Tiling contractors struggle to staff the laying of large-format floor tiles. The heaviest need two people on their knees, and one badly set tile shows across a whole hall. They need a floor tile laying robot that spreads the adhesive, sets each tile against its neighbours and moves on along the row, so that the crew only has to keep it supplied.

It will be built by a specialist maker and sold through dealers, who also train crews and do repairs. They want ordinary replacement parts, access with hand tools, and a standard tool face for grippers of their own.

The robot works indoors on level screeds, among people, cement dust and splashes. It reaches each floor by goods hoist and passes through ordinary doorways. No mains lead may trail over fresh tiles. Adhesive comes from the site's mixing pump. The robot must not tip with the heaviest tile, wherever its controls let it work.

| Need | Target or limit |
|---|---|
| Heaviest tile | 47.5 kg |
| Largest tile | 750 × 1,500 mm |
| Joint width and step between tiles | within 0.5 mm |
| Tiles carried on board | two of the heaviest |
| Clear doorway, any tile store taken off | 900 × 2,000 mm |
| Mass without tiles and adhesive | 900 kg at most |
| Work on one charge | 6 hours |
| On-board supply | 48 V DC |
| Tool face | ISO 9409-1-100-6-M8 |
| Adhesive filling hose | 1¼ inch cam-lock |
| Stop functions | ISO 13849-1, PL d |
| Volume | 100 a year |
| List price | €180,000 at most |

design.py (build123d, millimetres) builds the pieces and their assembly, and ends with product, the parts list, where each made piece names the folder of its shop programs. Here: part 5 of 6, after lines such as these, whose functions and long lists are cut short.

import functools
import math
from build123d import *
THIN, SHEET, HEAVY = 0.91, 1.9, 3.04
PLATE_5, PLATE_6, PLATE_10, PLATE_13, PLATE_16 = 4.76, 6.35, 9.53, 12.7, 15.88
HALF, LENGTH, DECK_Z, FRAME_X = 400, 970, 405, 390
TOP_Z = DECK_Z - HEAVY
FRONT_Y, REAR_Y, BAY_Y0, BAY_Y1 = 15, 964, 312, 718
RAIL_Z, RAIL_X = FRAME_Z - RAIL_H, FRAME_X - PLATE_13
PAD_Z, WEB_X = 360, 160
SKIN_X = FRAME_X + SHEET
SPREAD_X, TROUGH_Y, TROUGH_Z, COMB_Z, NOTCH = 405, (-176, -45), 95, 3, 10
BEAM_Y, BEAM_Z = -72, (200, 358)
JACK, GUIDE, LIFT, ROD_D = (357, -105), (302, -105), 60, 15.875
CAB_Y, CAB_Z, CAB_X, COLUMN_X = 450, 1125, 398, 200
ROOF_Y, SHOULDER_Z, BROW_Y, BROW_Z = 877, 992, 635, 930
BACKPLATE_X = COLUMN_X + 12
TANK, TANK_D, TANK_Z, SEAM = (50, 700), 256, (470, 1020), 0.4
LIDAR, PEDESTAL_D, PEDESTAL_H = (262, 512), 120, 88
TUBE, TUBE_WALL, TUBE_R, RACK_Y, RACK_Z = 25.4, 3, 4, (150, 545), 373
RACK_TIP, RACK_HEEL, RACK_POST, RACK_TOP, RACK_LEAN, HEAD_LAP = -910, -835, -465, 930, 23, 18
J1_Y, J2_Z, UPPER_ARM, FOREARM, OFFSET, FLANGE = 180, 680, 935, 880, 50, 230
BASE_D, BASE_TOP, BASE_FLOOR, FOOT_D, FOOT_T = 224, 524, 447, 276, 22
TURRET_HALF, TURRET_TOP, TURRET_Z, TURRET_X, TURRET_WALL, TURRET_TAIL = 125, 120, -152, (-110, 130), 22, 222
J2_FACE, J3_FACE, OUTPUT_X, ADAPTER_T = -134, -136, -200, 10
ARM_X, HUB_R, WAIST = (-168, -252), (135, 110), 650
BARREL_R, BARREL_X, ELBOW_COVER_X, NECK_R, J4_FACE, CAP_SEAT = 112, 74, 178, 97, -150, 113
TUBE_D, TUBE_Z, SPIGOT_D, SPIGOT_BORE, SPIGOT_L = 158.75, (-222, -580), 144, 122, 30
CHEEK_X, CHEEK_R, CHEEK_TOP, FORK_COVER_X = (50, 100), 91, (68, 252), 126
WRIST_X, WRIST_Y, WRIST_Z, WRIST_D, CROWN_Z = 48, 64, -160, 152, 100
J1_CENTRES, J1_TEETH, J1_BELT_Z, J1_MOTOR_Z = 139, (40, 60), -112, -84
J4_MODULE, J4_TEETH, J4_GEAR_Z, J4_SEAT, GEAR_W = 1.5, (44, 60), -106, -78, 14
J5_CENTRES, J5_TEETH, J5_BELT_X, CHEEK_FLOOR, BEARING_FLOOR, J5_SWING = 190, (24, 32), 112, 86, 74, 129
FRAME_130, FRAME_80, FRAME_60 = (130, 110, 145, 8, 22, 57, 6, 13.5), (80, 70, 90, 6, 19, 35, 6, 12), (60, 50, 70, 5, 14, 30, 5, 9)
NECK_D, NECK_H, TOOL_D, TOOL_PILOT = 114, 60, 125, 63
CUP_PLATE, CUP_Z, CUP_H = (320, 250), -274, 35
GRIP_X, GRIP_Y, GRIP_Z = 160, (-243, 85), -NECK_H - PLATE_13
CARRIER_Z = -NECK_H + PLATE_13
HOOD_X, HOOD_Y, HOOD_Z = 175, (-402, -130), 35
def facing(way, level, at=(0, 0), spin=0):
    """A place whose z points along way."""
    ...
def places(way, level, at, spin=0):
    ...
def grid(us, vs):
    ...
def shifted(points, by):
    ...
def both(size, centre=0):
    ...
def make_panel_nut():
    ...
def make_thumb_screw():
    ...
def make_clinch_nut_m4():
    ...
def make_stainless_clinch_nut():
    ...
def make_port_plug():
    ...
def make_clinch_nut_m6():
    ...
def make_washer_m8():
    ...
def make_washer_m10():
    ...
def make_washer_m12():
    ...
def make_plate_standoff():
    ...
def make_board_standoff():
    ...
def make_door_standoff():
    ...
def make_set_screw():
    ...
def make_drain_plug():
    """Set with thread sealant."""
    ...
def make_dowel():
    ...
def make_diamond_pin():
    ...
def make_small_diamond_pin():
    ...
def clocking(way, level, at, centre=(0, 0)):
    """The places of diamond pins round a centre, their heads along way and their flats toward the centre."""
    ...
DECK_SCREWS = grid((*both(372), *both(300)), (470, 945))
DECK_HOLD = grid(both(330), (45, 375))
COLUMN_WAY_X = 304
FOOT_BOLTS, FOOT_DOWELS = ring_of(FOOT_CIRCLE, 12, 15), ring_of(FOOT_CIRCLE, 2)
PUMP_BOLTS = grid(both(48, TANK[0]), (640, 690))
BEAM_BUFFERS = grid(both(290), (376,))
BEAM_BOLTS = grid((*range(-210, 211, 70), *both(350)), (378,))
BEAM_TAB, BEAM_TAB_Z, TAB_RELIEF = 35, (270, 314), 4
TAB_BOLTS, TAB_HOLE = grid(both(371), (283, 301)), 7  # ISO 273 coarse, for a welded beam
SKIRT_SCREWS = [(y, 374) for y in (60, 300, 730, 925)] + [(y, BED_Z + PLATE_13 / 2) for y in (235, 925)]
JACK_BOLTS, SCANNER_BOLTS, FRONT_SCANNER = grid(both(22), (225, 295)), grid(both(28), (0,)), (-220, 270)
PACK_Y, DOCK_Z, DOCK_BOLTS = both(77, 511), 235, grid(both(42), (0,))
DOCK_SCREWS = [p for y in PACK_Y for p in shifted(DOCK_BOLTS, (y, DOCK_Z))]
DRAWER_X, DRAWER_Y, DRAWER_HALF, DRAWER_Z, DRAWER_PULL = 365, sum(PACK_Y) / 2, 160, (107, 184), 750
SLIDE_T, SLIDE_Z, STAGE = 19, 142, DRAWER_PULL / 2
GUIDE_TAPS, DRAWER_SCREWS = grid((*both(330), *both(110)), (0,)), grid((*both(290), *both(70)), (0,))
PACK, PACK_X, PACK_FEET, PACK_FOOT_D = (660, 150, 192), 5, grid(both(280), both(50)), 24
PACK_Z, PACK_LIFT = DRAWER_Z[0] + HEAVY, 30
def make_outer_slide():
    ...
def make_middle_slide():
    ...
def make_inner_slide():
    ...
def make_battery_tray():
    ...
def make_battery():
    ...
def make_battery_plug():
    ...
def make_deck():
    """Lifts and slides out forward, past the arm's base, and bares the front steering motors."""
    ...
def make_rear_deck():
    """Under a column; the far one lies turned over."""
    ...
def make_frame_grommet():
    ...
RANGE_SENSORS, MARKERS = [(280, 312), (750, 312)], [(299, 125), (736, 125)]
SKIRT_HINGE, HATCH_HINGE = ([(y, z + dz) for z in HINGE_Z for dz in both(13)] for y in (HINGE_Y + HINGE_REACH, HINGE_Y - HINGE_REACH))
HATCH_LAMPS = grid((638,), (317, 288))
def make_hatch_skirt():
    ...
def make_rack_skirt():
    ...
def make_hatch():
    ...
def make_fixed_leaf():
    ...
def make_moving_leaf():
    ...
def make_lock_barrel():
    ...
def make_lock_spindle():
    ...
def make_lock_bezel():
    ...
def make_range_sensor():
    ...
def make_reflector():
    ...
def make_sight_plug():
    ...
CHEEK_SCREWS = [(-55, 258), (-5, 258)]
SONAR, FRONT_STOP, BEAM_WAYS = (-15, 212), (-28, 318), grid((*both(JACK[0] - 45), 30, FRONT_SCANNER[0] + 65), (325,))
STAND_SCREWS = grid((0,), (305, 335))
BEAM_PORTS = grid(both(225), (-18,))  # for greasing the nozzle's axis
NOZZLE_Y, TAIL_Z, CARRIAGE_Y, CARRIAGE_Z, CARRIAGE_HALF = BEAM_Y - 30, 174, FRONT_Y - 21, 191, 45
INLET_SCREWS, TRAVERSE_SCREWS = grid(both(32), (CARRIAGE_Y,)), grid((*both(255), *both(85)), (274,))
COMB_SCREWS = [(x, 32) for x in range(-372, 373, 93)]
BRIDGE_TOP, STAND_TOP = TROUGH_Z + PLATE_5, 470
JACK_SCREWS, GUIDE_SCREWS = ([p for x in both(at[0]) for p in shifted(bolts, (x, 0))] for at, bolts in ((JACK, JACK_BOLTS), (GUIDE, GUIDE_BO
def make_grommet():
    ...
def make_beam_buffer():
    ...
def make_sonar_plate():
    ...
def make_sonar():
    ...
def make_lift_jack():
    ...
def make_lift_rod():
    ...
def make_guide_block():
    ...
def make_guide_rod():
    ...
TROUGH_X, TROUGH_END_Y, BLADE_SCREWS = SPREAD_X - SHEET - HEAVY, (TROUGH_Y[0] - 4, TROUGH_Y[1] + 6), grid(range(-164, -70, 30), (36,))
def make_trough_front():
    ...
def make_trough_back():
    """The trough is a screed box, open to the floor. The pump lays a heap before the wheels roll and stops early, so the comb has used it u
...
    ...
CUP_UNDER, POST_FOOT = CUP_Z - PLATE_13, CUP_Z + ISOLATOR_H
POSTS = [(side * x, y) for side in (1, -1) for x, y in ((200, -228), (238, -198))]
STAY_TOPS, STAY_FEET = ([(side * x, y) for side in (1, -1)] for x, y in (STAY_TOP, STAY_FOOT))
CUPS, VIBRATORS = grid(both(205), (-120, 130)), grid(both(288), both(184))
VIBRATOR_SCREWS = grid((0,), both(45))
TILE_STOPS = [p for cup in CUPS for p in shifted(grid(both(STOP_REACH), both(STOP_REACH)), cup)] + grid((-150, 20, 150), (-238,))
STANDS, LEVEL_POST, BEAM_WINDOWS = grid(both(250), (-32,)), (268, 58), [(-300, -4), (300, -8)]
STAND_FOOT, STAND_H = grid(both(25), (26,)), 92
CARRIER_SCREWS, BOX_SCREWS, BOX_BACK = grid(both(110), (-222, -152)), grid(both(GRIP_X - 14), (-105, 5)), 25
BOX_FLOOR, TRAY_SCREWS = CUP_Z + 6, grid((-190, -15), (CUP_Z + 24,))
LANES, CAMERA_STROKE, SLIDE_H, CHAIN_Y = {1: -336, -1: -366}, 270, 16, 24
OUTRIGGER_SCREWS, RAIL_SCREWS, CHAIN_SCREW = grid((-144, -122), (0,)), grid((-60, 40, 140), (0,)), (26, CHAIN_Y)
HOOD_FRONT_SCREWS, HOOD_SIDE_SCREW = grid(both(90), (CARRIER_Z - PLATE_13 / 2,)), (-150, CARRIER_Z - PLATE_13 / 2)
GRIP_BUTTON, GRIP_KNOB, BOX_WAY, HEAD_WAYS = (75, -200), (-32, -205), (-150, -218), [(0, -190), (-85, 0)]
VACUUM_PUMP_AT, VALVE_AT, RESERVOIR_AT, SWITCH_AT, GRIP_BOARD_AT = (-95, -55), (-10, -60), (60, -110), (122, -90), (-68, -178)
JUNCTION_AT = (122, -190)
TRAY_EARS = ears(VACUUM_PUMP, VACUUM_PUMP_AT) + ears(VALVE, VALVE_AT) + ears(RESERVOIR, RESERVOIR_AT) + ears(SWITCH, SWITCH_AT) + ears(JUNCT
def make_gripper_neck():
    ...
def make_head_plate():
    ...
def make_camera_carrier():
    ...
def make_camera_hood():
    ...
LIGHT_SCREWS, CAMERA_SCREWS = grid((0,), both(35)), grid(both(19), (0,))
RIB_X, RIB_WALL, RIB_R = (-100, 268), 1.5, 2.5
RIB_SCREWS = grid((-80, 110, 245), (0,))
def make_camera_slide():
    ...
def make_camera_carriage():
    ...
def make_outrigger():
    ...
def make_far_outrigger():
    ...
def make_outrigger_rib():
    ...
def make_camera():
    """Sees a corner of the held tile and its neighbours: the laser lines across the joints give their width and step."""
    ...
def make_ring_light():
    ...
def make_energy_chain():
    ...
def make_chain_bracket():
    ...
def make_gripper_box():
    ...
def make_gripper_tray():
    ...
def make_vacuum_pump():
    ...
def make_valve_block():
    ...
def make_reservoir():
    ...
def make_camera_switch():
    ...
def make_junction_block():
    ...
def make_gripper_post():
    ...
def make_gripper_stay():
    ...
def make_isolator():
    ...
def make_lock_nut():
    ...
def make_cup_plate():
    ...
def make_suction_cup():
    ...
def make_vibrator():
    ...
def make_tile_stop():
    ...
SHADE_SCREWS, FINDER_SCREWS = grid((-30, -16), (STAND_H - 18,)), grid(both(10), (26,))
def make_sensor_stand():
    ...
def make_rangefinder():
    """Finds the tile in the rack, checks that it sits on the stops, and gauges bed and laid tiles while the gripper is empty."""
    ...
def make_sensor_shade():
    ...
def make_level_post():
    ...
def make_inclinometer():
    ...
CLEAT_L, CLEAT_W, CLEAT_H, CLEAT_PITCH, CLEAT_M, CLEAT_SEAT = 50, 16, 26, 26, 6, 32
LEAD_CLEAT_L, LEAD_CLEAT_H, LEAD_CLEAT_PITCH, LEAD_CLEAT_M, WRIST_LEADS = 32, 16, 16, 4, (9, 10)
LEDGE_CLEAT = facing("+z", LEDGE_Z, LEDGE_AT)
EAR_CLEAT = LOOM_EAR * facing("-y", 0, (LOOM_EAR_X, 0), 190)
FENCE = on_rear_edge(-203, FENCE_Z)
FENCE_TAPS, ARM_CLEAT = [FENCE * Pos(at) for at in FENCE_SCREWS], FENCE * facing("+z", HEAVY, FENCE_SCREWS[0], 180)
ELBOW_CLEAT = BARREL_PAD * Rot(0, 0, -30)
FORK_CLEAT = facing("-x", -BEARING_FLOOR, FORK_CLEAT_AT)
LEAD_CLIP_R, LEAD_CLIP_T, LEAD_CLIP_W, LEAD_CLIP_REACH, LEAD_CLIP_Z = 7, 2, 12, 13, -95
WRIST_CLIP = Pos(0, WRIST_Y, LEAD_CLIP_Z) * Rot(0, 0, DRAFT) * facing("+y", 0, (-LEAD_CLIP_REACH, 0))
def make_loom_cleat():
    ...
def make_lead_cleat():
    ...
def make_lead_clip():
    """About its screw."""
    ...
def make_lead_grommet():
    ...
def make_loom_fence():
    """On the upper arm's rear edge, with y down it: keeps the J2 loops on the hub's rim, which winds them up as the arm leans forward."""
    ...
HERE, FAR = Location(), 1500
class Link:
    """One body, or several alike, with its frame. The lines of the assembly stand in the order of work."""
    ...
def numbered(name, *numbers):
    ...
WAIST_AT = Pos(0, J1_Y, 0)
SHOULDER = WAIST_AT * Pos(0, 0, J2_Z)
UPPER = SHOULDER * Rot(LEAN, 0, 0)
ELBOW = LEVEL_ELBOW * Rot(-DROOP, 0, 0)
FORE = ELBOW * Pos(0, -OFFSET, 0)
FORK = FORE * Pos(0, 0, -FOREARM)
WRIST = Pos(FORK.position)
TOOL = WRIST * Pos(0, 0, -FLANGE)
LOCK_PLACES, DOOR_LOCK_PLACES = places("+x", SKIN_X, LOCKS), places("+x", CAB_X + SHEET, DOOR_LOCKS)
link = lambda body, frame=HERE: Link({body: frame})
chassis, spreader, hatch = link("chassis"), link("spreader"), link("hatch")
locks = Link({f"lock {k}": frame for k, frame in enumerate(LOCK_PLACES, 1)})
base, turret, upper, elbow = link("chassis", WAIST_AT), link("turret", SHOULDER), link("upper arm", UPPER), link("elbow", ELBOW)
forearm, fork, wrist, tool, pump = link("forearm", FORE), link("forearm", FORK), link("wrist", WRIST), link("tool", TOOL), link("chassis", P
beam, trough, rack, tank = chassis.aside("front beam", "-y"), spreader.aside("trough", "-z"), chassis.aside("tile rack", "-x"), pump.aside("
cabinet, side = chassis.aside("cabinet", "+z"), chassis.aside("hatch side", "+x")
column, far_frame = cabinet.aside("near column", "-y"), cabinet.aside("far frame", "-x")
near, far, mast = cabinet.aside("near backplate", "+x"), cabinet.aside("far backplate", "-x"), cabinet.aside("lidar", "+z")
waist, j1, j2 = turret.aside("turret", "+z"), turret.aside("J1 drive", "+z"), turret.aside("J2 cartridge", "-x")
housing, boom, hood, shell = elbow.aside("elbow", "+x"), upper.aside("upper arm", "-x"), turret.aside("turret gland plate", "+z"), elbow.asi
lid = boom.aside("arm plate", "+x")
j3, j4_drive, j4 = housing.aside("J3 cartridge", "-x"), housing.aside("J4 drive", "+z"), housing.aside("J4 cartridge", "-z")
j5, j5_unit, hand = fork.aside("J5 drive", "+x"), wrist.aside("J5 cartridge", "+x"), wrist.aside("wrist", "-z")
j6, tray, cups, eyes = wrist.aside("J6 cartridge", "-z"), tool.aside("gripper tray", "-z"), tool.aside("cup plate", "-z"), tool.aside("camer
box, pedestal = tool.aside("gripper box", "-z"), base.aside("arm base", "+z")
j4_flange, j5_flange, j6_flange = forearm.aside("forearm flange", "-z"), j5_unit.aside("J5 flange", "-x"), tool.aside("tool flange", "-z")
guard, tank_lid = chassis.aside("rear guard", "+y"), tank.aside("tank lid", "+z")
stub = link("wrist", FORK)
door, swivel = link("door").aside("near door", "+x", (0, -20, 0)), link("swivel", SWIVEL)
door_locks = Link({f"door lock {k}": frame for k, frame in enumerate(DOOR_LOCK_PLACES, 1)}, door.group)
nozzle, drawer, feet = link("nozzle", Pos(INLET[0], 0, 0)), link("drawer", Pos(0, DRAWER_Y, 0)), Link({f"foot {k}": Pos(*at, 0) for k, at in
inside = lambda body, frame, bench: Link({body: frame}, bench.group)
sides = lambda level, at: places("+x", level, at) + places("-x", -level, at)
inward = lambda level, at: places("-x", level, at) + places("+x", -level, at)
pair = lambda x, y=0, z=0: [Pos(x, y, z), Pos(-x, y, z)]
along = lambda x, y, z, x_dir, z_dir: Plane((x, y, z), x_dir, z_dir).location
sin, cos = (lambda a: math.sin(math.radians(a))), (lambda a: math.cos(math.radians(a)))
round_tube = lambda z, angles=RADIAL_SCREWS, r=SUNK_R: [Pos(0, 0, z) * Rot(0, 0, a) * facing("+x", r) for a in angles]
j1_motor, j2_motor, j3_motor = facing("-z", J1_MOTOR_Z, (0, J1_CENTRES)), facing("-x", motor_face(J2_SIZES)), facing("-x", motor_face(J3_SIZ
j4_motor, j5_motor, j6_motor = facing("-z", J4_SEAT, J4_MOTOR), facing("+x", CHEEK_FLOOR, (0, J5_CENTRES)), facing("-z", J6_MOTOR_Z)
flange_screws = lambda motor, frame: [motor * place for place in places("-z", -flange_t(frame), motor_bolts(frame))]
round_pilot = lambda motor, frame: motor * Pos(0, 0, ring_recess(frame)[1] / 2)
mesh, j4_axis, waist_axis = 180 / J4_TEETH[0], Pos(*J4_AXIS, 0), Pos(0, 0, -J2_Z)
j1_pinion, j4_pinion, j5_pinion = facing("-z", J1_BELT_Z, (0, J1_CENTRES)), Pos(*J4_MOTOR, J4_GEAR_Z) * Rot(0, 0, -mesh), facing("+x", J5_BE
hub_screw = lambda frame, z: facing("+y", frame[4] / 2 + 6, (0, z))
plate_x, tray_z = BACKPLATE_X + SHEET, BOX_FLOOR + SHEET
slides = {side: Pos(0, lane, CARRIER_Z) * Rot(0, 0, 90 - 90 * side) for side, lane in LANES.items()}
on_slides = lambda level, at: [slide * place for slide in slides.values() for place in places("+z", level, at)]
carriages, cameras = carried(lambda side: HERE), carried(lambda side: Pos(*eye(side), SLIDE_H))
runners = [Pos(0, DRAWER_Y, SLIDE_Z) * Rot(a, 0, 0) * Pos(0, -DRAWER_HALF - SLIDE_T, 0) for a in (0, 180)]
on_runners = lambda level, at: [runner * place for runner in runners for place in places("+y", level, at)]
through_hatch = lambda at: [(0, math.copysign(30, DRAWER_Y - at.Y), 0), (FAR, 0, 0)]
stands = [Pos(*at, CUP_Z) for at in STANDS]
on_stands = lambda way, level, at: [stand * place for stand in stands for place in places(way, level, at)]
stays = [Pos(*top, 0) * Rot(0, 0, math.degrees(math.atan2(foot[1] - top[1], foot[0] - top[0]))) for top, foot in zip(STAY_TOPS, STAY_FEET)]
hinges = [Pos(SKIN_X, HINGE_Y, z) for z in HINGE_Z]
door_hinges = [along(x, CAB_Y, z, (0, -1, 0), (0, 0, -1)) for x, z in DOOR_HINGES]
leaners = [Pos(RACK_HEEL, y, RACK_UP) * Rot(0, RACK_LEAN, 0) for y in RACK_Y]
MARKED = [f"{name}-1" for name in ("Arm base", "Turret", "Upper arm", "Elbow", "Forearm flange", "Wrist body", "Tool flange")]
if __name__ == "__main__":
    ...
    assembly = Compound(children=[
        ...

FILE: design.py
        *beam.put(make_clinch_nut_m6, "out", places("-y", FRONT_Y - HEAVY, TAB_BOLTS), 15, lambda at: [(-math.copysign(BEAM_TAB, at.X), 0, 0), (0, FAR, 0)], press=["Beam end-1" if x > 0 else "Far beam end-1" for x, _ in TAB_BOLTS]),  # Clinch nut m6
        *beam.put(make_grommet, "out", places("-y", BEAM_Y, BEAM_WAYS), snap="Front beam-1"),  # Grommet
        *beam.put(make_port_plug, "out", places("+z", BEAM_Z[1], BEAM_PORTS), snap="Front beam-1"),  # Port plug
        *beam.put(make_beam_buffer, "out", places("-y", FRONT_Y - HEAVY, BEAM_BUFFERS), glue="Front beam-1"),  # Beam buffer
        *beam.put(make_sonar_plate, "+z", [Pos(FRAME_X + HEAVY, 0, 0), Pos(-FRAME_X - 2 * HEAVY, 0, 0)]),  # Sonar plate
        *beam.button(5, 10, sides(FRAME_X + 2 * HEAVY, CHEEK_SCREWS)),  # Button screw M5x10
        *beam.put(make_sonar, "out", sides(FRAME_X + 2 * HEAVY, [SONAR])),  # Sonar
        *beam.put(make_panel_nut, "out", inward(FRAME_X, [SONAR]), 30, "+y"),  # Panel nut
        *beam.put(make_stop_button, "out", facing("-x", -FRAME_X - HEAVY, FRONT_STOP)),  # Stop button
        *beam.put(make_panel_nut, "out", facing("+x", -FRAME_X, FRONT_STOP), 45, "+y"),  # Panel nut
        *beam.put(make_safety_scanner, "out", facing("-y", BEAM_Y, FRONT_SCANNER)),  # Safety scanner
        *beam.cap(5, 12, "-y", BEAM_Y - 4, shifted(SCANNER_BOLTS, FRONT_SCANNER)),  # Cap screw M5x12
        *beam.put(make_receiver_stand, "-y"),  # Receiver stand
        *beam.button(5, 12, "-y", BEAM_Y - PLATE_5, STAND_SCREWS),  # Button screw M5x12
        *beam.put(make_receiver, "-y", Pos(0, BEAM_Y - 27, STAND_TOP - PLATE_5)),  # Receiver
        *beam.button(4, 12, "+z", STAND_TOP, grid(both(8), (BEAM_Y - 27,))),  # Button screw M4x12
        *beam.put(make_lift_jack, "-y", pair(*JACK)),  # Lift jack
        *inside("spreader", HERE, beam).put(make_lift_rod, "with", pair(*JACK)),  # Lift rod
        *beam.cap(6, 14, "-y", BEAM_Y - 6, JACK_SCREWS),  # Cap screw M6x14
        *beam.put(make_guide_block, "-y", pair(*GUIDE)),  # Guide block
        *beam.cap(6, 14, "-y", BEAM_Y - 6, GUIDE_SCREWS),  # Cap screw M6x14
        *chassis.button(6, 10, "-y", FRONT_Y - HEAVY, BEAM_BOLTS),  # Button screw M6x10
        *chassis.screws("Cap", 6, 16, "+y", FRONT_Y + PLATE_6, TAB_BOLTS, lambda at: [(math.copysign(FAR, at.X), 0, 0)]),  # Cap screw M6x16
        *nozzle.put(make_inlet_coupling, "-z"),  # Inlet coupling
        *swivel.put(make_hose_swivel, "with"),  # Hose swivel
        *nozzle.cap(5, 16, "-z", CARRIAGE_Z - 6, INLET_SCREWS),  # Cap screw M5x16
        *trough.put(make_trough_front),  # Trough front
        *trough.put(make_stainless_clinch_nut, "out", places("+y", TROUGH_Y[0] + SHEET, COMB_SCREWS), press="Trough front-1"),  # Stainless clinch nut
        *trough.put(make_trough_vane, "+y", [HERE, Pos(0, 0, sum(VANE_Z)) * Rot(0, 180, 0)], weld="Trough front-1"),  # Trough vane
        *trough.put(make_trough_end, "+z", [Pos(TROUGH_X, 0, 0), Pos(-TROUGH_X - HEAVY, 0, 0)], weld="Trough front-1"),  # Trough end
        *trough.put(make_trough_back, "+y", weld=("Trough end-1", "Trough end-2")),  # Trough back
        *trough.put(make_trough_bridge, "+z", [HERE, Pos(0, 0, TROUGH_Z + BRIDGE_TOP) * Rot(0, 180, 0)], weld=[("Trough back-1", end) for end in numbered("Trough end", 1, 2)]),  # Trough bridge
        *trough.put(make_comb, "-y"),  # Comb
        *trough.button(4, 6, "-y", TROUGH_Y[0] - SHEET, COMB_SCREWS),  # Button screw M4x6
        *trough.put(make_side_blade, "-z", [Pos(SPREAD_X - SHEET, 0, 0), Pos(-SPREAD_X, 0, 0)]),  # Side blade
        *trough.button(4, 6, sides(SPREAD_X, BLADE_SCREWS)),  # Button screw M4x6
        *trough.put(make_guide_rod, "+z", pair(*GUIDE, BRIDGE_TOP)),  # Guide rod
        *trough.cap(8, 16, "-z", TROUGH_Z, grid(both(GUIDE[0]), (GUIDE[1],))),  # Cap screw M8x16
        *spreader.cap(8, 20, "-z", TROUGH_Z, grid(both(JACK[0]), (JACK[1],))),  # Cap screw M8x20
        # Arm base, deck, pump and cabinet
        *base.put(make_dowel, "+z", places("+z", PAD_Z - 8, FOOT_DOWELS[:1]), press="Arm pad-1"),  # Dowel
        *base.put(make_diamond_pin, "out", clocking("+z", PAD_Z - 8, FOOT_DOWELS[1:]), press="Arm pad-1"),  # Diamond pin
        *pedestal.put(make_arm_base),  # Arm base
        *pedestal.put(make_diamond_pin, "out", clocking("+z", BASE_FLOOR - 8, J1_DOWEL), press="Arm base-1"),  # Diamond pin
        *base.put(make_washer_m12, "out", places("+z", FOOT_TOP, FOOT_BOLTS)),  # Washer m12
        *base.cap(12, 40, "+z", FOOT_TOP + 2.5, FOOT_BOLTS),  # Cap screw M12x40
        *chassis.put(make_rear_deck, "+z", [HERE, Pos(0, 0, TOP_Z + DECK_Z) * Rot(0, 180, 0)]),  # Rear deck
        *chassis.put(make_frame_grommet, "+z", [HERE, Pos(-2 * COLUMN_WAY_X, 0, 0)], snap=numbered("Rear deck", 1, 2)),  # Frame grommet
        *chassis.put(make_deck, "+z", HERE, 80, "-y"),  # Deck
        *chassis.button(6, 12, "+z", DECK_Z, DECK_HOLD),  # Button screw M6x12
        *pump.put(make_adhesive_pump),  # Adhesive pump
        *chassis.cap(8, 20, "+z", TOP_Z + 8, PUMP_BOLTS),  # Cap screw M8x20
        *pump.put(make_leg_stud, "out", places("+z", TOP_Z + 14, TANK_LEGS), 14),  # Leg stud
        *pump.put(make_tank_leg, "+z", places("+z", 0, TANK_LEGS)),  # Tank leg
        *cabinet.put(make_back_panel),  # Back panel
        *cabinet.put(make_clinch_nut_m4, "out", places("-y", LENGTH - SHEET, VENT_SCREWS[8:]), press="Back panel-1"),  # Clinch nut m4
        *column.put(make_near_column, weld="Back panel-1"),  # Near column
        *column.put(make_clinch_nut_m4, "out", places("+y", CAB_Y + SHEET, SOCKET_SCREWS + COLUMN_HINGE), press="Near column-1"),  # Clinch nut m4
        *cabinet.put(make_near_wall, "-x", Pos(COLUMN_X, 0, 0), 100, "-y", weld=("Near column-1", "Back panel-1")),  # Near wall
        *cabinet.put(make_far_column, "-y", weld="Back panel-1"),  # Far column
        *cabinet.put(make_far_wall, "+x", Pos(-COLUMN_X - SHEET, 0, 0), 100, "-y", weld=("Far column-1", "Back panel-1")),  # Far wall
        *cabinet.put(make_bridge_roof, "-y", weld=("Near wall-1", "Far wall-1")),  # Bridge roof
        *cabinet.put(make_lintel, "-y", weld=("Bridge roof-1", "Near wall-1", "Far wall-1")),  # Lintel
        *cabinet.put(make_near_frame, "+x", Pos(DOOR_FRAME_X, 0, 0), weld=("Near column-1", "Back panel-1")),  # Near frame
        *far_frame.put(make_far_frame, "-x", Pos(-DOOR_FRAME_X - HEAVY, 0, 0), weld=("Far column-1", "Back panel-1")),  # Far frame
        *far_frame.put(make_door_standoff, "in", places("-x", -DOOR_FRAME_X, PANEL_SCREWS), press="Far frame-1"),  # Door standoff
        *cabinet.put(make_plate_standoff, "in", places("+x", COLUMN_X, plate_corners(NEAR_PLATE)), 20, press="Near wall-1"),  # Plate standoff
        *cabinet.put(make_plate_standoff, "in", places("-x", -COLUMN_X, plate_corners(FAR_PLATE)), 20, press="Far wall-1"),  # Plate standoff
        *cabinet.button(8, 16, "+x", -COLUMN_X, EARTH_BOLT),  # Button screw M8x16
        *cabinet.put(make_lock_nut, "out", places("-x", -COLUMN_X - SHEET, EARTH_BOLT)),  # Lock nut
        *cabinet.put(make_brow_filter, "out", BROW.location * Pos(*BROW_SLOT, -SHEET) * Rot(180, 0, 0), 70, "-x", glue="Far column-1"),  # Brow filter
        *cabinet.put(make_sign_plate, "out", places("-y", CAB_Y, SIGNS), glue="Near column-1"),  # Sign plate
        *cabinet.put(make_selector, "out", places("-y", CAB_Y, CONTROLS)),  # Selector
        *cabinet.put(make_panel_nut, "out", places("+y", CAB_Y + SHEET, CONTROLS), 70, "+x"),  # Panel nut
        *cabinet.put(make_heavy_connector, "out", places("-y", CAB_Y, SOCKETS[:2])),  # Heavy connector
        *cabinet.put(make_charging_inlet, "out", facing("-y", CAB_Y, SOCKETS[2])),  # Charging inlet
        *cabinet.button(4, 10, "-y", CAB_Y - 5, SOCKET_SCREWS),  # Button screw M4x10
        *cabinet.put(make_stop_button, "out", facing("+y", LENGTH, STOP_BUTTON)),  # Stop button
        *cabinet.put(make_panel_nut, "out", facing("-y", LENGTH - SHEET, STOP_BUTTON), 70, "+x"),  # Panel nut
        *cabinet.put(make_isolator_switch, "out", facing("+y", LENGTH, ISOLATOR_SWITCH)),  # Isolator switch
        *cabinet.put(make_panel_nut, "out", facing("-y", LENGTH - SHEET, ISOLATOR_SWITCH), 70, "-x"),  # Panel nut
        *cabinet.put(make_roof_lamp, "out", facing("+z", CAB_Z, ROOF_LAMP)),  # Roof lamp
        *cabinet.put(make_panel_nut, "out", facing("-z", CAB_Z - SHEET, ROOF_LAMP), 90, "-x"),  # Panel nut
        *cabinet.put(make_fan, "out", facing("-y", LENGTH - SHEET, FANS[0]), 50, "-x"),  # Fan
        *cabinet.put(make_fan, "out", facing("-y", LENGTH - SHEET, FANS[1]), 50, "+x"),  # Fan
        *cabinet.put(make_vent_louvre, "out", places("+y", LENGTH, VENTS, 180)),  # Vent louvre
        *cabinet.put(make_filter_mat, "with", places("+y", LENGTH, VENTS)),  # Filter mat
        *cabinet.button(4, 12, "+y", LENGTH + 4, VENT_SCREWS),  # Button screw M4x12
        *cabinet.put(make_aerial, "out", places("+z", CAB_Z, AERIALS)),  # Aerial
        *cabinet.put(make_aerial_nut, "out", places("-z", CAB_Z - SHEET, AERIALS), 90, lambda at: [(math.copysign(FAR, at.X), 0, 0)]),  # Aerial nut
        *cabinet.put(make_gland, "out", facing("+z", CAB_Z, LIDAR)),  # Gland
        *cabinet.put(make_panel_nut, "out", facing("-z", CAB_Z - SHEET, LIDAR), 90, "+x"),  # Panel nut
        *mast.put(make_lidar_pedestal, "+z", Pos(*LIDAR, CAB_Z)),  # Lidar pedestal
        *mast.put(make_lidar, "+z", Pos(*LIDAR, CAB_Z + PEDESTAL_H)),  # Lidar
        *mast.cap(4, 14, "-z", CAB_Z + PEDESTAL_H - 8, shifted(LIDAR_SCREWS, LIDAR)),  # Cap screw M4x14
        *cabinet.cap(5, 12, "-z", CAB_Z - SHEET, shifted(PEDESTAL_SCREWS, LIDAR)),  # Cap screw M5x12
        *near.put(make_near_backplate, "+x", Pos(BACKPLATE_X, 0, 0)),  # Near backplate
        *near.put(make_board_standoff, "in", places("+x", BACKPLATE_X, board_holes(BOARD_AT)), press="Near backplate-1"),  # Board standoff
        *near.put(make_clinch_nut_m4, "out", places("-x", BACKPLATE_X, NEAR_EARS), press="Near backplate-1"),  # Clinch nut m4
        *near.put(make_arm_drive, "out", places("+x", plate_x, ARM_DRIVES)),  # Arm drive
        *near.put(make_bus_block, "out", facing("+x", plate_x, NEAR_BUS)),  # Bus block
        *near.put(make_computer, "out", facing("+x", plate_x, COMPUTER_AT)),  # Computer
        *near.put(make_router, "out", facing("+x", plate_x, ROUTER_AT)),  # Router
        *near.put(make_safety_relay, "out", facing("+x", plate_x, SAFETY_AT)),  # Safety relay
        *near.put(make_fuse_block, "out", facing("+x", plate_x, FUSE_BLOCK_AT)),  # Fuse block
        *near.put(make_radio_stop, "out", facing("+x", plate_x, RADIO_STOP_AT)),  # Radio stop
        *near.button(4, 8, "+x", plate_x + 2, NEAR_EARS),  # Button screw M4x8
        *near.put(make_interface_board, "out", facing("+x", BACKPLATE_X + 8, BOARD_AT)),  # Interface board
        *near.cap(3, 6, "+x", BACKPLATE_X + 8 + BOARD_T, board_holes(BOARD_AT)),  # Cap screw M3x6
        *far.put(make_far_backplate, "-x", Pos(-plate_x, 0, 0)),  # Far backplate

        *far.put(make_clinch_nut_m4, "out", places("+x", -BACKPLATE_X, FAR_EARS), press="Far backplate-1"),  # Clinch nut m4
        *far.put(make_twin_drive, "out", places("-x", -plate_x, WHEEL_DRIVES)),  # Twin drive
        *far.put(make_bus_block, "out", facing("-x", -plate_x, FAR_BUS)),  # Bus block
        *far.put(make_contactor, "out", places("-x", -plate_x, CONTACTORS)),  # Contactor
        *far.put(make_main_fuse, "out", facing("-x", -plate_x, FUSE_AT)),  # Main fuse
        *far.put(make_control_fuse, "out", facing("-x", -plate_x, CONTROL_FUSE_AT)),  # Control fuse
        *far.put(make_charge_fuse, "out", facing("-x", -plate_x, CHARGE_FUSE_AT)),  # Charge fuse
        *far.put(make_charge_contactor, "out", facing("-x", -plate_x, CHARGE_CONTACTOR_AT)),  # Charge contactor
        *far.put(make_precharge_relay, "out", facing("-x", -plate_x, PRECHARGE_AT)),  # Precharge relay
        *far.put(make_can_block, "out", facing("-x", -plate_x, CAN_BLOCK_AT)),  # Can block
        *far.put(make_converter, "out", facing("-x", -plate_x, CONVERTER_AT)),  # Converter
        *far.button(4, 8, "-x", -plate_x - 2, FAR_EARS),  # Button screw M4x8
        *cabinet.button(4, 10, places("+x", plate_x, plate_corners(NEAR_PLATE)) + places("-x", -plate_x, plate_corners(FAR_PLATE))),  # Button screw M4x10
        *chassis.cap(6, 14, "+z", DECK_Z + SHEET, DECK_SCREWS, lambda at: [(0, math.copysign(36, ROOF_Y - at.Y), 45), (math.copysign(FAR, at.X), 0, 0)]),  # Cap screw M6x14
        *chassis.put(make_near_door_seal, "+x", Pos(DOOR_FRAME_X + HEAVY, 0, 0), glue="Near frame-1"),  # Near door seal
        *chassis.put(make_far_door_seal, "-x", Pos(-DOOR_FRAME_X - HEAVY - DOOR_SEAL_T, 0, 0), glue="Far frame-1"),  # Far door seal
        *door.put(make_near_door),  # Near door
        *door.put(make_clinch_nut_m4, "out", places("+y", CAB_Y - DOOR_CRANK + SHEET, DOOR_HINGE), press="Near door-1"),  # Clinch nut m4
        *door.put(make_door_lock, "in", DOOR_LOCK_PLACES),  # Door lock
        *door_locks.put(make_door_cam, "with"),  # Door cam
        *door.put(make_door_bezel, "out", DOOR_LOCK_PLACES),  # Door bezel
        *door.put(make_door_leaf, "-y", door_hinges),  # Door leaf
        *inside("chassis", HERE, door).put(make_column_leaf, "with", door_hinges),  # Column leaf
        *door.button(4, 8, "-y", CAB_Y - DOOR_CRANK - 3, DOOR_HINGE),  # Button screw M4x8
        *chassis.button(4, 8, "-y", CAB_Y - 3, COLUMN_HINGE),  # Button screw M4x8
        *chassis.put(make_far_door, "-x"),  # Far door
        *chassis.button(6, 8, "-x", -CAB_X - SHEET, PANEL_SCREWS),  # Button screw M6x8
        # The tank slides in through the cabinet's back
        *tank.put(make_tank_floor),  # Tank floor
        *tank.put(make_tank_cone, "+z", Pos(0, 0, TANK_Z[0]), weld="Tank floor-1"),  # Tank cone
        *tank.put(make_tank_shell, weld=("Tank floor-1", "Tank cone-1")),  # Tank shell
        *tank.put(make_tank_head, weld="Tank shell-1"),  # Tank head
        *tank_lid.put(make_tank_lid),  # Tank lid
        *tank_lid.put(make_filling_coupling, "+z", Pos(0, 0, LID_Z + HEAVY)),  # Filling coupling
        *tank_lid.button(6, 12, "-z", LID_Z, FILLER_SCREWS),  # Button screw M6x12
        *tank_lid.put(make_level_sensor, "out", facing("+z", LID_Z + HEAVY, LEVEL_SENSOR)),  # Level sensor
        *tank_lid.put(make_panel_nut, "out", facing("-z", LID_Z, LEVEL_SENSOR)),  # Panel nut
        *tank.put(make_thumb_screw, "out", places("+z", LID_Z + HEAVY, LID_SCREWS), 14),  # Thumb screw
        *pump.put(make_thumb_screw, "out", places("+z", TANK_Z[0], TANK_BOLTS), 120, "-y"),  # Thumb screw
        *pump.put(make_thumb_screw, "out", places("+z", TANK_Z[0], TANK_LEGS) + places("+z", LID_Z, PUMP_STAY), 14),  # Thumb screw
        # J1
        *base.put(make_j1_seal, "+z", Pos(0, 0, BASE_TOP - 9), press="Arm base-1"),  # J1 seal
        *base.put(make_drain_plug, "out", facing("+y", BASE_D / 2, (0, J1_DRAIN_Z)), 8),  # Drain plug
        *waist.put(make_turret),  # Turret
        *waist.put(make_lifting_eye, "out", facing("+z", EYE_SEAT, EYE_AT)),  # Lifting eye
        *waist.put(make_grease_nipple, "out", facing("-x", TURRET_X[0], J1_NIPPLE), 10),  # Grease nipple
        *waist.put(make_j1_case, "-z", waist_axis),  # J1 case
        *inside("chassis", WAIST_AT, waist).put(make_j1_output, "with"),  # J1 output
        *inside("J1 input", WAIST_AT, waist).put(make_j1_input, "with"),  # J1 input
        *waist.cap(10, 80, "-z", 465 - J2_Z, J1_CASE_BOLTS),  # Cap screw M10x80
        *base.put(make_washer_m10, "out", places("-z", BASE_WEB, J1_OUT_BOLTS), 20),  # Washer m10
        *base.cap(10, 40, "-z", BASE_WEB - 2, J1_OUT_BOLTS),  # Cap screw M10x40
        *link("J1 input", SHOULDER).put(make_j1_pulley, "+z", Pos(0, 0, J1_BELT_Z)),  # J1 pulley
        *link("J1 input", SHOULDER).put(make_set_screw, "out", facing("+y", J1_SHAFT / 2 + 6, (0, J1_BELT_Z)), 14),  # Set screw
        *turret.put(make_motor_post, "+z", places("+z", 0, MOTOR_POSTS)),  # Motor post
        *j1.put(make_large_motor, "+z", j1_motor * Rot(0, 0, -90)),  # Large motor
        *inside("J1 rotor", SHOULDER, j1).put(make_large_rotor, "with", j1_motor),  # Large rotor
        *inside("J1 rotor", SHOULDER, j1).put(make_j1_pinion_pulley, "out", j1_pinion),  # J1 pinion pulley
        *inside("J1 rotor", SHOULDER, j1).put(make_set_screw, "out", j1_pinion * hub_screw(FRAME_130, PULLEY_SCREW), 8),  # Set screw
        *j1.put(make_j1_motor_plate, "-z"),  # J1 motor plate
        *j1.cap(8, 22, flange_screws(j1_motor, FRAME_130)),  # Cap screw M8x22
        *j1.put(make_j1_belt, "wound", Pos(0, 0, J1_BELT_Z)),  # J1 belt
        *turret.cap(6, 65, "+z", J1_MOTOR_Z, MOTOR_POSTS),  # Cap screw M6x65
        *hood.put(make_turret_gland_plate),  # Turret gland plate
        *hood.put(make_loom_gland, "out", places("+x", COVER_X[0], TURRET_GLANDS)),  # Loom gland
        *hood.put(make_gland_nut, "out", places("-x", WALL_X, TURRET_GLANDS)),  # Gland nut
        *hood.put(make_clinch_nut_m6, "out", [place * facing("-z", -SHEET) for place in (LEDGE_CLEAT, EAR_CLEAT)], 15, press="Turret gland plate-1"),  # Clinch nut m6
        *hood.put(make_loom_cleat, "out", [LEDGE_CLEAT, EAR_CLEAT]),  # Loom cleat
        *hood.cap(CLEAT_M, 35, [place * Pos(0, 0, CLEAT_H) for place in (LEDGE_CLEAT, EAR_CLEAT)]),  # Cap screw M6x35
        *turret.put(make_stud, "out", places("+x", WALL_X + 11, HOOD_SCREWS), 12),  # Stud
        *turret.put(make_cover_post, "+x", [Pos(0, *at) for at in HOOD_SCREWS]),  # Cover post
        # J2
        *j2.put(make_j2_case),  # J2 case
        *inside("upper arm", UPPER, j2).put(make_j2_output, "with"),  # J2 output
        *inside("J2 rotor", SHOULDER, j2).put(make_j2_input, "with", j2_motor),  # J2 input
        *inside("upper arm", UPPER, j2).put(make_grease_nipple, "out", facing("-x", FILL_X), 10),  # Grease nipple
        *j2.put(make_drain_plug, "out", facing("-z", -J2_SIZES[0] / 2, DRAIN_AT), 8),  # Drain plug
        *j2.put(make_j2_o_ring, "wound", facing("+x", J2_FACE)),  # J2 o ring
        *j2.put(make_j2_adapter, "+x"),  # J2 adapter
        *j2.put(make_large_motor_o_ring, "+x", round_pilot(j2_motor, FRAME_130)),  # Large motor o ring
        *j2.put(make_shoulder_motor, "+x", j2_motor),  # Shoulder motor
        *inside("J2 rotor", SHOULDER, j2).put(make_shoulder_rotor, "with", j2_motor),  # Shoulder rotor
        *j2.cap(8, 25, flange_screws(j2_motor, FRAME_130)),  # Cap screw M8x25
        *turret.cap(8, 40, "-x", CASE_X, case_bolts(J2_SIZES)),  # Cap screw M8x40
        *turret.put(make_turret_cover, "+x", HERE, 25, "+z"),  # Turret cover
        *turret.cap(5, 12, "+x", POST_END + COVER_WALL, HOOD_SCREWS),  # Cap screw M5x12
        *lid.put(make_arm_plate),  # Arm plate
        *lid.put(make_loom_gland, "out", places("+x", ARM_X[0] + SHEET, ARM_GLANDS)),  # Loom gland
        *lid.put(make_gland_nut, "out", places("-x", ARM_X[0], ARM_GLANDS)),  # Gland nut
        *boom.put(make_upper_arm, "-x"),  # Upper arm
        *boom.button(4, 10, "+x", ARM_X[0] + SHEET, PLATE_SCREWS + MIDDLE_SCREWS),  # Button screw M4x10
        *boom.put(make_diamond_pin, "out", [place for hub, sizes in zip(HUBS, (J2_SIZES, J3_SIZES)) for place in clocking("+x", OUTPUT_X - 8, output_dowel(sizes), hub)], press="Upper arm-1"),  # Diamond pin
        *boom.button(8, 10, "-x", ARM_X[1], FIXTURE_TAPS),  # Button screw M8x10
        *boom.put(make_loom_gland, "out", EDGE_GLANDS),  # Loom gland
        *boom.put(make_loom_fence, "out", FENCE),  # Loom fence
        *boom.button(CLEAT_M, 16, [FENCE_TAPS[1] * Pos(0, 0, HEAVY)]),  # Button screw M6x16
        *boom.put(make_loom_cleat, "out", ARM_CLEAT),  # Loom cleat
        *boom.cap(CLEAT_M, 45, [ARM_CLEAT * Pos(0, 0, CLEAT_H)]),  # Cap screw M6x45
        *upper.put(make_washer_m12, "out", places("-x", HUB_FLOOR, output_bolts(J2_SIZES))),  # Washer m12
        *upper.cap(12, 40, "-x", HUB_FLOOR - 2.5, output_bolts(J2_SIZES)),  # Cap screw M12x40
        *upper.put(make_shoulder_cap, "-x"),  # Shoulder cap
        *upper.button(4, 10, "-x", ARM_X[1] - SHEET, CAP_SCREWS[0]),  # Button screw M4x10
        # J3 and J4
        *housing.put(make_elbow),  # Elbow
        *housing.put(make_j4_seal, "-z", Pos(*J4_AXIS, CHAMBER_Z[0]), press="Elbow-1"),  # J4 seal
        *housing.put(make_grease_nipple, "out", facing("-x", NIPPLE_X, NIPPLE), 10),  # Grease nipple
        *housing.put(make_drain_plug, "out", facing("+y", J4_DRAIN_Y, J4_DRAIN), 8),  # Drain plug
        *housing.put(make_middle_motor_o_ring, "+z", round_pilot(j4_motor, FRAME_80)),  # Middle motor o ring
        *j4_drive.put(make_middle_motor, "+z", j4_motor * Rot(0, 0, 180)),  # Middle motor
        *inside("J4 rotor", ELBOW, j4_drive).put(make_middle_rotor, "with", j4_motor * Rot(0, 0, mesh)),  # Middle rotor
        *inside("J4 rotor", ELBOW, j4_drive).put(make_j4_pinion, "-z", j4_pinion),  # J4 pinion
        *inside("J4 rotor", ELBOW, j4_drive).put(make_set_screw, "out", j4_pinion * hub_screw(FRAME_80, GEAR_W + PINION_HUB / 2), 8),  # Set screw
        *housing.cap(6, 20, flange_screws(j4_motor, FRAME_80)),  # Cap screw M6x20
        *j3.put(make_j3_case),  # J3 case
        *inside("upper arm", UPPER, j3).put(make_j3_output, "with", Pos(0, 0, UPPER_ARM)),  # J3 output
        *inside("J3 rotor", ELBOW, j3).put(make_j3_input, "with", j3_motor),  # J3 input
        *inside("upper arm", UPPER, j3).put(make_grease_nipple, "out", facing("-x", FILL_X, HUBS[1]), 10),  # Grease nipple
        *j3.put(make_drain_plug, "out", facing("-z", -J3_SIZES[0] / 2, DRAIN_AT), 8),  # Drain plug
        *j3.put(make_j3_o_ring, "wound", facing("+x", J3_FACE)),  # J3 o ring
        *j3.put(make_j3_adapter, "+x"),  # J3 adapter
        *j3.put(make_large_motor_o_ring, "+x", round_pilot(j3_motor, FRAME_130)),  # Large motor o ring
        *j3.put(make_large_motor, "+x", j3_motor * Rot(0, 0, 180)),  # Large motor
        *inside("J3 rotor", ELBOW, j3).put(make_large_rotor, "with", j3_motor),  # Large rotor
        *j3.cap(8, 25, flange_screws(j3_motor, FRAME_130)),  # Cap screw M8x25
        *housing.cap(8, 40, "-x", CASE_X, case_bolts(J3_SIZES)),  # Cap screw M8x40
        *j4.put(make_j4_case, "-z", j4_axis),  # J4 case
        *inside("forearm", FORE, j4).put(make_j4_output, "with"),  # J4 output
        *inside("J4 input", FORE, j4).put(make_j4_input, "with"),  # J4 input
        *inside("J4 input", FORE, j4).put(make_j4_gear, "+z", Pos(0, 0, J4_GEAR_Z), press="J4 input-1"),  # J4 gear
        *j4.put(make_j4_o_ring, "wound", j4_axis * Pos(0, 0, J4_FACE + 7)),  # J4 o ring
        *housing.cap(6, 30, "-z", J4_FACE - 16, shifted(J4_CASE_BOLTS, J4_AXIS)),  # Cap screw M6x30
        *upper.put(make_washer_m10, "out", places("-x", HUB_FLOOR, shifted(output_bolts(J3_SIZES), HUBS[1]))),  # Washer m10
        *upper.cap(10, 40, "-x", HUB_FLOOR - 2, shifted(output_bolts(J3_SIZES), HUBS[1])),  # Cap screw M10x40
        *upper.put(make_elbow_hub_cap, "-x"),  # Elbow hub cap
        *upper.button(4, 10, "-x", ARM_X[1] - SHEET, CAP_SCREWS[1]),  # Button screw M4x10
        *shell.put(make_elbow_gland_plate),  # Elbow gland plate
        *shell.put(make_loom_gland, "out", places("-x", LOBE_X, ELBOW_GLANDS)),  # Loom gland
        *shell.put(make_gland_nut, "out", places("+x", LOBE_X + SHEET, ELBOW_GLANDS)),  # Gland nut
        *elbow.button(4, 10, "+x", LOBE_X + SHEET, ELBOW_SCREWS),  # Button screw M4x10
        *elbow.put(make_loom_cleat, "out", ELBOW_CLEAT),  # Loom cleat
        *elbow.cap(CLEAT_M, 40, [ELBOW_CLEAT * Pos(0, 0, CLEAT_H)]),  # Cap screw M6x40
        *elbow.put(make_elbow_cover, "+x"),  # Elbow cover
        *elbow.button(4, 10, cover_screws(COVER_R - 0.06)),  # Button screw M4x10
        *elbow.put(make_port_plug, "out", COVER_PORT, 10, snap="Elbow cover-1"),  # Port plug
        *elbow.put(make_elbow_cap, "+z", UPRIGHT),  # Elbow cap
        *elbow.cap(4, 12, [UPRIGHT * place for place in places("+z", CAP_SEAT + 4, TOP_SCREWS)]),  # Cap screw M4x12
        # Forearm, J5 and J6
        *j4_flange.put(make_forearm_flange),  # Forearm flange
        *j4_flange.put(make_diamond_pin, "out", clocking("+z", J4_OUT - 8, J4_DOWEL), press="Forearm flange-1"),  # Diamond pin
        *forearm.cap(8, 30, "-z", J4_OUT - 14, J4_OUT_BOLTS),  # Cap screw M8x30
        *forearm.put(make_forearm_tube, "-z", glue="Forearm flange-1"),  # Forearm tube
        *forearm.sunk(6, 20, round_tube(TUBE_Z[0] - SPIGOT_L / 2)),  # Sunk screw M6x20
        *fork.put(make_fork, "-z"),  # Fork
        *forearm.sunk(6, 20, round_tube(TUBE_Z[1] + SPIGOT_L / 2)),  # Sunk screw M6x20
        *forearm.put(make_dowel, "out", round_tube(TUBE_Z[1] + SPIGOT_L / 2, RADIAL_DOWELS, SUNK_R - 16), 20, press=("Forearm tube-1", "Fork-1")),  # Dowel
        *fork.put(make_root_plate, "-y"),  # Root plate
        *fork.button(4, 8, "-y", -ROOT_Y - THIN, ROOT_SCREWS),  # Button screw M4x8
        *hand.put(make_wrist_body),  # Wrist body
        *hand.put(make_wrist_cap),  # Wrist cap
        *hand.button(4, 10, "-y", -WRIST_Y - 3.5, CROWN_SCREWS),  # Button screw M4x10
        *hand.put(make_lead_clip, "out", WRIST_CLIP),  # Lead clip
        *hand.button(LEAD_CLEAT_M, 10, [WRIST_CLIP * Pos(0, 0, LEAD_CLIP_T)]),  # Button screw M4x10
        *inside("forearm", FORK, j5_unit).put(make_j5_case, "+x"),  # J5 case
        *j5_unit.put(make_j5_output, "with"),  # J5 output
        *inside("J5 input", FORK, j5_unit).put(make_j5_input, "with"),  # J5 input
        *j5_flange.put(make_j5_flange, "-x"),  # J5 flange
        *j5_flange.put(make_small_diamond_pin, "out", clocking("+x", J5_OUT - 6, J5_DOWEL), press="J5 flange-1"),  # Small diamond pin
        *j5_flange.put(make_dowel, "out", places("-x", WRIST_X + 8, WRIST_DOWEL), press="J5 flange-1"),  # Dowel
        *j5_unit.cap(6, 16, "-x", J5_HEADS, J5_OUT_BOLTS),  # Cap screw M6x16
        *fork.cap(6, 25, "+x", J5_RIM, J5_CASE_BOLTS),  # Cap screw M6x25
        *wrist.put(make_washer_m8, "out", places("-x", WRIST_WALL_X, WRIST_BOLTS)),  # Washer m8
        *wrist.cap(8, 25, "-x", WRIST_WALL_X - 1.6, WRIST_BOLTS),  # Cap screw M8x25
        *wrist.put(make_access_plug, "out", places("-x", -WRIST_X, WRIST_BOLTS), press="Wrist body-1"),  # Access plug
        *fork.put(make_access_plug, "out", places("-x", -BEARING_FLOOR, CHEEK_ACCESS), press="Fork-1"),  # Access plug
        *j6.put(make_j6_adapter),  # J6 adapter
        *j6.put(make_small_motor, "+z", j6_motor),  # Small motor
        *inside("J6 rotor", WRIST, j6).put(make_small_rotor, "with", j6_motor),  # Small rotor
        *j6.cap(5, 16, flange_screws(j6_motor, FRAME_60)),  # Cap screw M5x16
        *wrist.put(make_j6_case, "-z"),  # J6 case
        *link("tool", WRIST).put(make_j6_output, "with"),  # J6 output
        *link("J6 rotor", WRIST).put(make_j6_input, "with", j6_motor),  # J6 input
        *wrist.cap(5, 50, "-z", -200, J6_CASE_BOLTS),  # Cap screw M5x50
        *fork.put(make_bearing_outer, "-x", press="Fork-1"),  # Bearing outer
        *wrist.put(make_bearing_inner, "with"),  # Bearing inner
        *wrist.put(make_wrist_stub, "-x"),  # Wrist stub
        *wrist.cap(5, 45, "-x", STUB_X[1], STUB_BOLTS),  # Cap screw M5x45
        *stub.put(make_lead_grommet, "-x", press="Wrist stub-1"),  # Lead grommet
        *fork.put(make_lead_cleat, "out", FORK_CLEAT),  # Lead cleat
        *fork.cap(LEAD_CLEAT_M, 25, [FORK_CLEAT * Pos(0, 0, LEAD_CLEAT_H)]),  # Cap screw M4x25
        *j5.put(make_middle_motor, "-x", j5_motor),  # Middle motor
        *inside("J5 rotor", FORK, j5).put(make_middle_rotor, "with", j5_motor),  # Middle rotor
        *inside("J5 rotor", FORK, j5).put(make_j5_pinion_pulley, "out", j5_pinion),  # J5 pinion pulley
        *inside("J5 rotor", FORK, j5).put(make_set_screw, "out", j5_pinion * hub_screw(FRAME_80, PULLEY_SCREW), 8),  # Set screw
        *j5.put(make_j5_motor_plate, "+x"),  # J5 motor plate
        *j5.cap(6, 16, flange_screws(j5_motor, FRAME_80)),  # Cap screw M6x16

        *fork.cap(5, 16, "+x", CHEEK_FLOOR + PLATE_6, TENSION_SCREWS),  # Cap screw M5x16
        *link("J5 input", FORK).put(make_j5_pulley, "+x", facing("+x", J5_BELT_X)),  # J5 pulley
        *link("J5 input", FORK).put(make_set_screw, "out", facing("-z", -FRAME_80[4] / 2 - 6, (J5_BELT_X, 0)), 18),  # Set screw
        *fork.put(make_j5_belt, "wound", facing("+x", J5_BELT_X)),  # J5 belt
        *fork.put(make_fork_cover, "+x"),  # Fork cover
        *fork.put(make_fork_cover, "-x", Rot(0, 0, 180)),  # Fork cover
        *fork.cap(4, 12, sides(CHEEK_X[1] + COVER_WALL, FORK_SCREWS)),  # Cap screw M4x12
        # Gripper
        *j6_flange.put(make_tool_flange),  # Tool flange
        *j6_flange.put(make_small_diamond_pin, "out", clocking("+z", TOOL_T - 6, J6_DOWEL), press="Tool flange-1"),  # Small diamond pin
        *j6_flange.put(make_diamond_pin, "out", clocking("-z", 8, TOOL_DOWEL), press="Tool flange-1"),  # Diamond pin
        *tool.cap(6, 20, "-z", 13, J6_OUT_BOLTS),  # Cap screw M6x20
        *[plug for owner, marks, casting in zip((base, turret, upper, elbow, forearm, wrist, tool), ZERO.values(), MARKED) for plug in owner.put(make_zero_plug, "out", marks, 8, press=casting)],  # Zero plug
        *tool.put(make_gripper_neck, "-z"),  # Gripper neck
        *tool.put(make_head_plate, "-z"),  # Head plate
        *tool.put(make_gland, "out", facing("+z", -NECK_H, HEAD_WAYS[1]), 12, "-x"),  # Gland
        *tool.cap(8, 90, "-z", GRIP_Z, TOOL_BOLTS),  # Cap screw M8x90
        *eyes.put(make_camera_carrier),  # Camera carrier
        *eyes.put(make_camera_slide, "+z", list(slides.values())),  # Camera slide
        *carriages.put(make_camera_carriage, "with"),  # Camera carriage
        *eyes.cap(4, 12, on_slides(3.5, RAIL_SCREWS)),  # Cap screw M4x12
        *inside("camera 1", TOOL * slides[1], eyes).put(make_outrigger, "+x", Pos(0, 0, SLIDE_H)),  # Outrigger
        *inside("camera 2", TOOL * slides[-1], eyes).put(make_far_outrigger, "+x", Pos(0, 0, SLIDE_H)),  # Far outrigger
        *eyes.put(make_energy_chain, "+y", slides[1]),  # Energy chain
        *eyes.put(make_energy_chain, "-y", slides[-1]),  # Energy chain
        *carriages.put(make_chain_bracket, "with"),  # Chain bracket
        *eyes.button(4, 10, on_slides(2, [CHAIN_SCREW])),  # Button screw M4x10
        *carriages.button(5, 14, "+z", SLIDE_H + PLATE_6 + 2, OUTRIGGER_SCREWS),  # Button screw M5x14
        *carriages.put(make_outrigger_rib, "+z", Pos(0, 0, SLIDE_H)),  # Outrigger rib
        *carriages.button(5, 8, "+z", SLIDE_H + PLATE_6 + RIB_WALL, RIB_SCREWS),  # Button screw M5x8
        *cameras.put(make_ring_light, "-z"),  # Ring light
        *cameras.button(4, 12, "+z", PLATE_6, LIGHT_SCREWS),  # Button screw M4x12
        *cameras.put(make_camera, "+z", Pos(0, 0, PLATE_6)),  # Camera
        *cameras.button(4, 12, "-z", 0, CAMERA_SCREWS),  # Button screw M4x12
        *tool.cap(8, 25, "+z", CARRIER_Z, CARRIER_SCREWS),  # Cap screw M8x25
        *tool.put(make_gripper_post, "-z", places("+z", POST_FOOT, POSTS)),  # Gripper post
        *tool.cap(8, 30, "+z", CARRIER_Z, POSTS),  # Cap screw M8x30
        *tool.put(make_gripper_stay, "-z", stays),  # Gripper stay
        *tool.cap(8, 22, "-z", GRIP_Z - PLATE_10, STAY_TOPS),  # Cap screw M8x22
        *tool.put(make_isolator, "-z", places("+z", CUP_Z, POSTS + STAY_FEET)),  # Isolator
        *tool.put(make_lock_nut, "+z", places("+z", POST_FOOT + PLATE_10, STAY_FEET)),  # Lock nut
        *box.put(make_gripper_box),  # Gripper box
        *box.put(make_clinch_nut_m4, "out", places("-z", GRIP_Z - SHEET, BOX_SCREWS), press="Gripper box-1"),  # Clinch nut m4
        *tool.cap(4, 20, "+z", -NECK_H, BOX_SCREWS),  # Cap screw M4x20
        *tool.put(make_selector, "out", [facing("-y", GRIP_Y[0], GRIP_BUTTON), facing("+x", GRIP_X, GRIP_KNOB)]),  # Selector
        *tool.put(make_panel_nut, "out", [facing("+y", GRIP_Y[0] + SHEET, GRIP_BUTTON), facing("-x", GRIP_X - SHEET, GRIP_KNOB)], 40, "-z"),  # Panel nut
        *tool.put(make_sign_plate, "out", [facing("-y", GRIP_Y[0], (-25, -205)), facing("+x", GRIP_X, (-35, -124))], 10, glue="Gripper box-1"),  # Sign plate
        *tray.put(make_gripper_tray),  # Gripper tray
        *tray.put(make_board_standoff, "in", places("+z", BOX_FLOOR, board_holes(GRIP_BOARD_AT)), press="Gripper tray-1"),  # Board standoff
        *tray.put(make_clinch_nut_m4, "out", places("-z", BOX_FLOOR, TRAY_EARS), press="Gripper tray-1"),  # Clinch nut m4
        *tray.put(make_clinch_nut_m4, "out", inward(GRIP_X - 2 * SHEET, TRAY_SCREWS), 15, "+z", press="Gripper tray-1"),  # Clinch nut m4
        *tray.put(make_vacuum_pump, "+z", Pos(*VACUUM_PUMP_AT, tray_z)),  # Vacuum pump
        *tray.put(make_valve_block, "+z", Pos(*VALVE_AT, tray_z)),  # Valve block
        *tray.put(make_reservoir, "+z", Pos(*RESERVOIR_AT, tray_z)),  # Reservoir
        *tray.put(make_camera_switch, "+z", Pos(*SWITCH_AT, tray_z)),  # Camera switch
        *tray.put(make_junction_block, "+z", Pos(*JUNCTION_AT, tray_z)),  # Junction block
        *tray.button(4, 6, "+z", tray_z + 2, TRAY_EARS),  # Button screw M4x6
        *tray.put(make_interface_board, "+z", Pos(*GRIP_BOARD_AT, BOX_FLOOR + 8)),  # Interface board
        *tray.cap(3, 6, "+z", BOX_FLOOR + 8 + BOARD_T, board_holes(GRIP_BOARD_AT)),  # Cap screw M3x6
        *tool.button(4, 8, sides(GRIP_X, TRAY_SCREWS)),  # Button screw M4x8
        *cups.put(make_cup_plate),  # Cup plate
        *cups.put(make_suction_cup, "-z", places("+z", CUP_UNDER, CUPS)),  # Suction cup
        *cups.put(make_tile_stop, "-z", places("-z", CUP_UNDER, TILE_STOPS)),  # Tile stop
        *cups.put(make_vibrator, "+z", places("+z", CUP_Z, VIBRATORS)),  # Vibrator
        *cups.cap(6, 22, "-z", CUP_UNDER, [p for at in VIBRATORS for p in shifted(VIBRATOR_SCREWS, at)]),  # Cap screw M6x22
        *cups.put(make_sensor_stand, "+z", stands),  # Sensor stand
        *cups.put(make_clinch_nut_m4, "out", on_stands("-z", STAND_H - HEAVY, FINDER_SCREWS), 15, "+y", press=numbered("Sensor stand", 1, 1, 2, 2)),  # Clinch nut m4
        *cups.put(make_clinch_nut_m4, "out", [stands[1] * place for place in places("+y", HEAVY, SHADE_SCREWS)], press="Sensor stand-2"),  # Clinch nut m4
        *cups.button(5, 12, on_stands("+z", HEAVY, STAND_FOOT)),  # Button screw M5x12
        *cups.put(make_rangefinder, "+z", [stands[0] * Pos(0, 52, STAND_H) * Rot(0, 0, 180), stands[1] * Pos(0, 0, STAND_H)]),  # Rangefinder
        *cups.cap(4, 25, on_stands("+z", STAND_H + 18, FINDER_SCREWS)),  # Cap screw M4x25
        *cups.put(make_level_post, "+z", Pos(*LEVEL_POST, CUP_Z)),  # Level post
        *cups.cap(8, 25, "-z", CUP_UNDER, [LEVEL_POST]),  # Cap screw M8x25
        *cups.put(make_inclinometer, "+z", Pos(*LEVEL_POST, CUP_Z + 66)),  # Inclinometer
        *tool.cap(8, 22, "-z", CUP_UNDER, POSTS + STAY_FEET),  # Cap screw M8x22
        *tool.put(make_sensor_shade, "+z", stands[1]),  # Sensor shade
        *tool.button(4, 10, [stands[1] * place for place in places("-y", -HEAVY, SHADE_SCREWS)]),  # Button screw M4x10
        *tool.put(make_camera_hood),  # Camera hood
        *tool.button(4, 10, places("-y", HOOD_Y[0], HOOD_FRONT_SCREWS) + sides(HOOD_X, [HOOD_SIDE_SCREW])),  # Button screw M4x10
        # Battery, skirts and rack
        *chassis.put(make_battery_plug, "out", places("+x", -RAIL_X, grid(PACK_Y, (DOCK_Z,)))),  # Battery plug
        *chassis.cap(6, 18, "+x", 8 - RAIL_X, DOCK_SCREWS),  # Cap screw M6x18
        *chassis.put(make_outer_slide, "+x", runners),  # Outer slide
        *Link({f"runner {k}": runner for k, runner in enumerate(runners, 1)}).put(make_middle_slide, "with"),  # Middle slide
        *link("drawer").put(make_inner_slide, "with", runners),  # Inner slide
        *chassis.button(6, 12, on_runners(2.5, GUIDE_TAPS), then=through_hatch),  # Button screw M6x12
        *drawer.put(make_battery_tray, "+x"),  # Battery tray
        *link("drawer").button(6, 10, on_runners(SLIDE_T + HEAVY, DRAWER_SCREWS), then=through_hatch),  # Button screw M6x10
        *drawer.put(make_battery, "+z", [Pos(PACK_X, y - DRAWER_Y, PACK_Z) for y in PACK_Y], PACK_LIFT, "+x", rests="Battery tray-1"),  # Battery
        *side.put(make_hatch_skirt, "+x", Pos(FRAME_X, 0, 0)),  # Hatch skirt
        *side.put(make_clinch_nut_m4, "out", places("-x", FRAME_X, SKIRT_HINGE), press="Hatch skirt-1"),  # Clinch nut m4
        *inside("hatch", HERE, side).put(make_hatch, "+x"),  # Hatch
        *inside("hatch", HERE, side).put(make_clinch_nut_m4, "out", places("-x", FRAME_X, HATCH_HINGE), press="Hatch-1"),  # Clinch nut m4
        *side.put(make_fixed_leaf, "+x", hinges),  # Fixed leaf
        *inside("hatch", HERE, side).put(make_moving_leaf, "with", hinges),  # Moving leaf
        *side.button(4, 8, "+x", SKIN_X + 3, SKIRT_HINGE),  # Button screw M4x8
        *inside("hatch", HERE, side).button(4, 8, "+x", SKIN_X + 3, HATCH_HINGE),  # Button screw M4x8
        *inside("hatch", HERE, side).put(make_lock_barrel, "in", LOCK_PLACES),  # Lock barrel
        *locks.aside(side.group).put(make_lock_spindle, "with"),  # Lock spindle
        *inside("hatch", HERE, side).put(make_lock_bezel, "out", LOCK_PLACES),  # Lock bezel
        *inside("hatch", HERE, side).put(make_sight_plug, "out", places("+x", SKIN_X, HATCH_LAMPS), snap="Hatch-1"),  # Sight plug
        *chassis.put(make_rack_skirt, "-x", Pos(-SKIN_X, 0, 0)),  # Rack skirt
        *chassis.button(5, 12, sides(SKIN_X, SKIRT_SCREWS)),  # Button screw M5x12
        *chassis.put(make_range_sensor, "out", places("+x", SKIN_X, RANGE_SENSORS) + places("-x", -SKIN_X, RANGE_SENSORS[1:]), snap=["Hatch skirt-1", "Hatch skirt-1", "Rack skirt-1"]),  # Range sensor
        *chassis.put(make_reflector, "out", sides(SKIN_X, MARKERS), glue=["Hatch skirt-1"] * 2 + ["Rack skirt-1"] * 2),  # Reflector
        *rack.put(make_rack_plate),  # Rack plate
        *rack.put(make_rack_arm, "-x", places("-x", RACK_X, grid(RACK_Y, (RACK_Z,))), weld="Rack plate-1"),  # Rack arm
        *rack.put(make_rack_strut, "-z", [along(RACK_X, y, RACK_Z - TUBE / 2 - STRUT_DROP, (sin(STRUT_ANGLE), 0, cos(STRUT_ANGLE)), (-cos(STRUT_ANGLE), 0, sin(STRUT_ANGLE))) for y in RACK_Y], weld=[("Rack plate-1", arm) for arm in numbered("Rack arm", 1, 2)]),  # Rack strut
        *rack.put(make_rack_tie, "+z", places("+y", RACK_Y[0] + TUBE / 2, grid(RACK_TIES, (RACK_Z,))), weld=("Rack arm-1", "Rack arm-2")),  # Rack tie
        *rack.put(make_toe_tie, "+z", places("+y", TOE_Y + TUBE / 2, grid(RACK_TIES, (RACK_Z,))), weld="Rack arm-1"),  # Toe tie
        *rack.put(make_rack_toe, "+z", facing("-x", RACK_TIP + TOE, (TOE_Y, RACK_Z)), weld=("Toe tie-1", "Toe tie-2")),  # Rack toe
        *rack.put(make_rack_brace, "+z", along(RACK_X - 26, RACK_Y[0] + TUBE / 2, RACK_Z, (cos(BRACE_ANGLE), sin(BRACE_ANGLE), 0), (-sin(BRACE_ANGLE), cos(BRACE_ANGLE), 0)), weld=("Rack arm-1", "Rack arm-2")),  # Rack brace
        *rack.put(make_rack_post, "+z", places("+z", RACK_UP, grid((RACK_POST,), RACK_Y)), weld=numbered("Rack arm", 1, 2)),  # Rack post
        *rack.put(make_rack_leaner, "+z", leaners, weld=numbered("Rack arm", 1, 2)),  # Rack leaner
        *rack.put(make_rack_head, "+z", places("+x", HEAD_START, grid(RACK_Y, (RACK_TOP + TUBE / 2,)), 90), weld=[(f"Rack post-{n}", f"Rack leaner-{n}") for n in (1, 2)]),  # Rack head
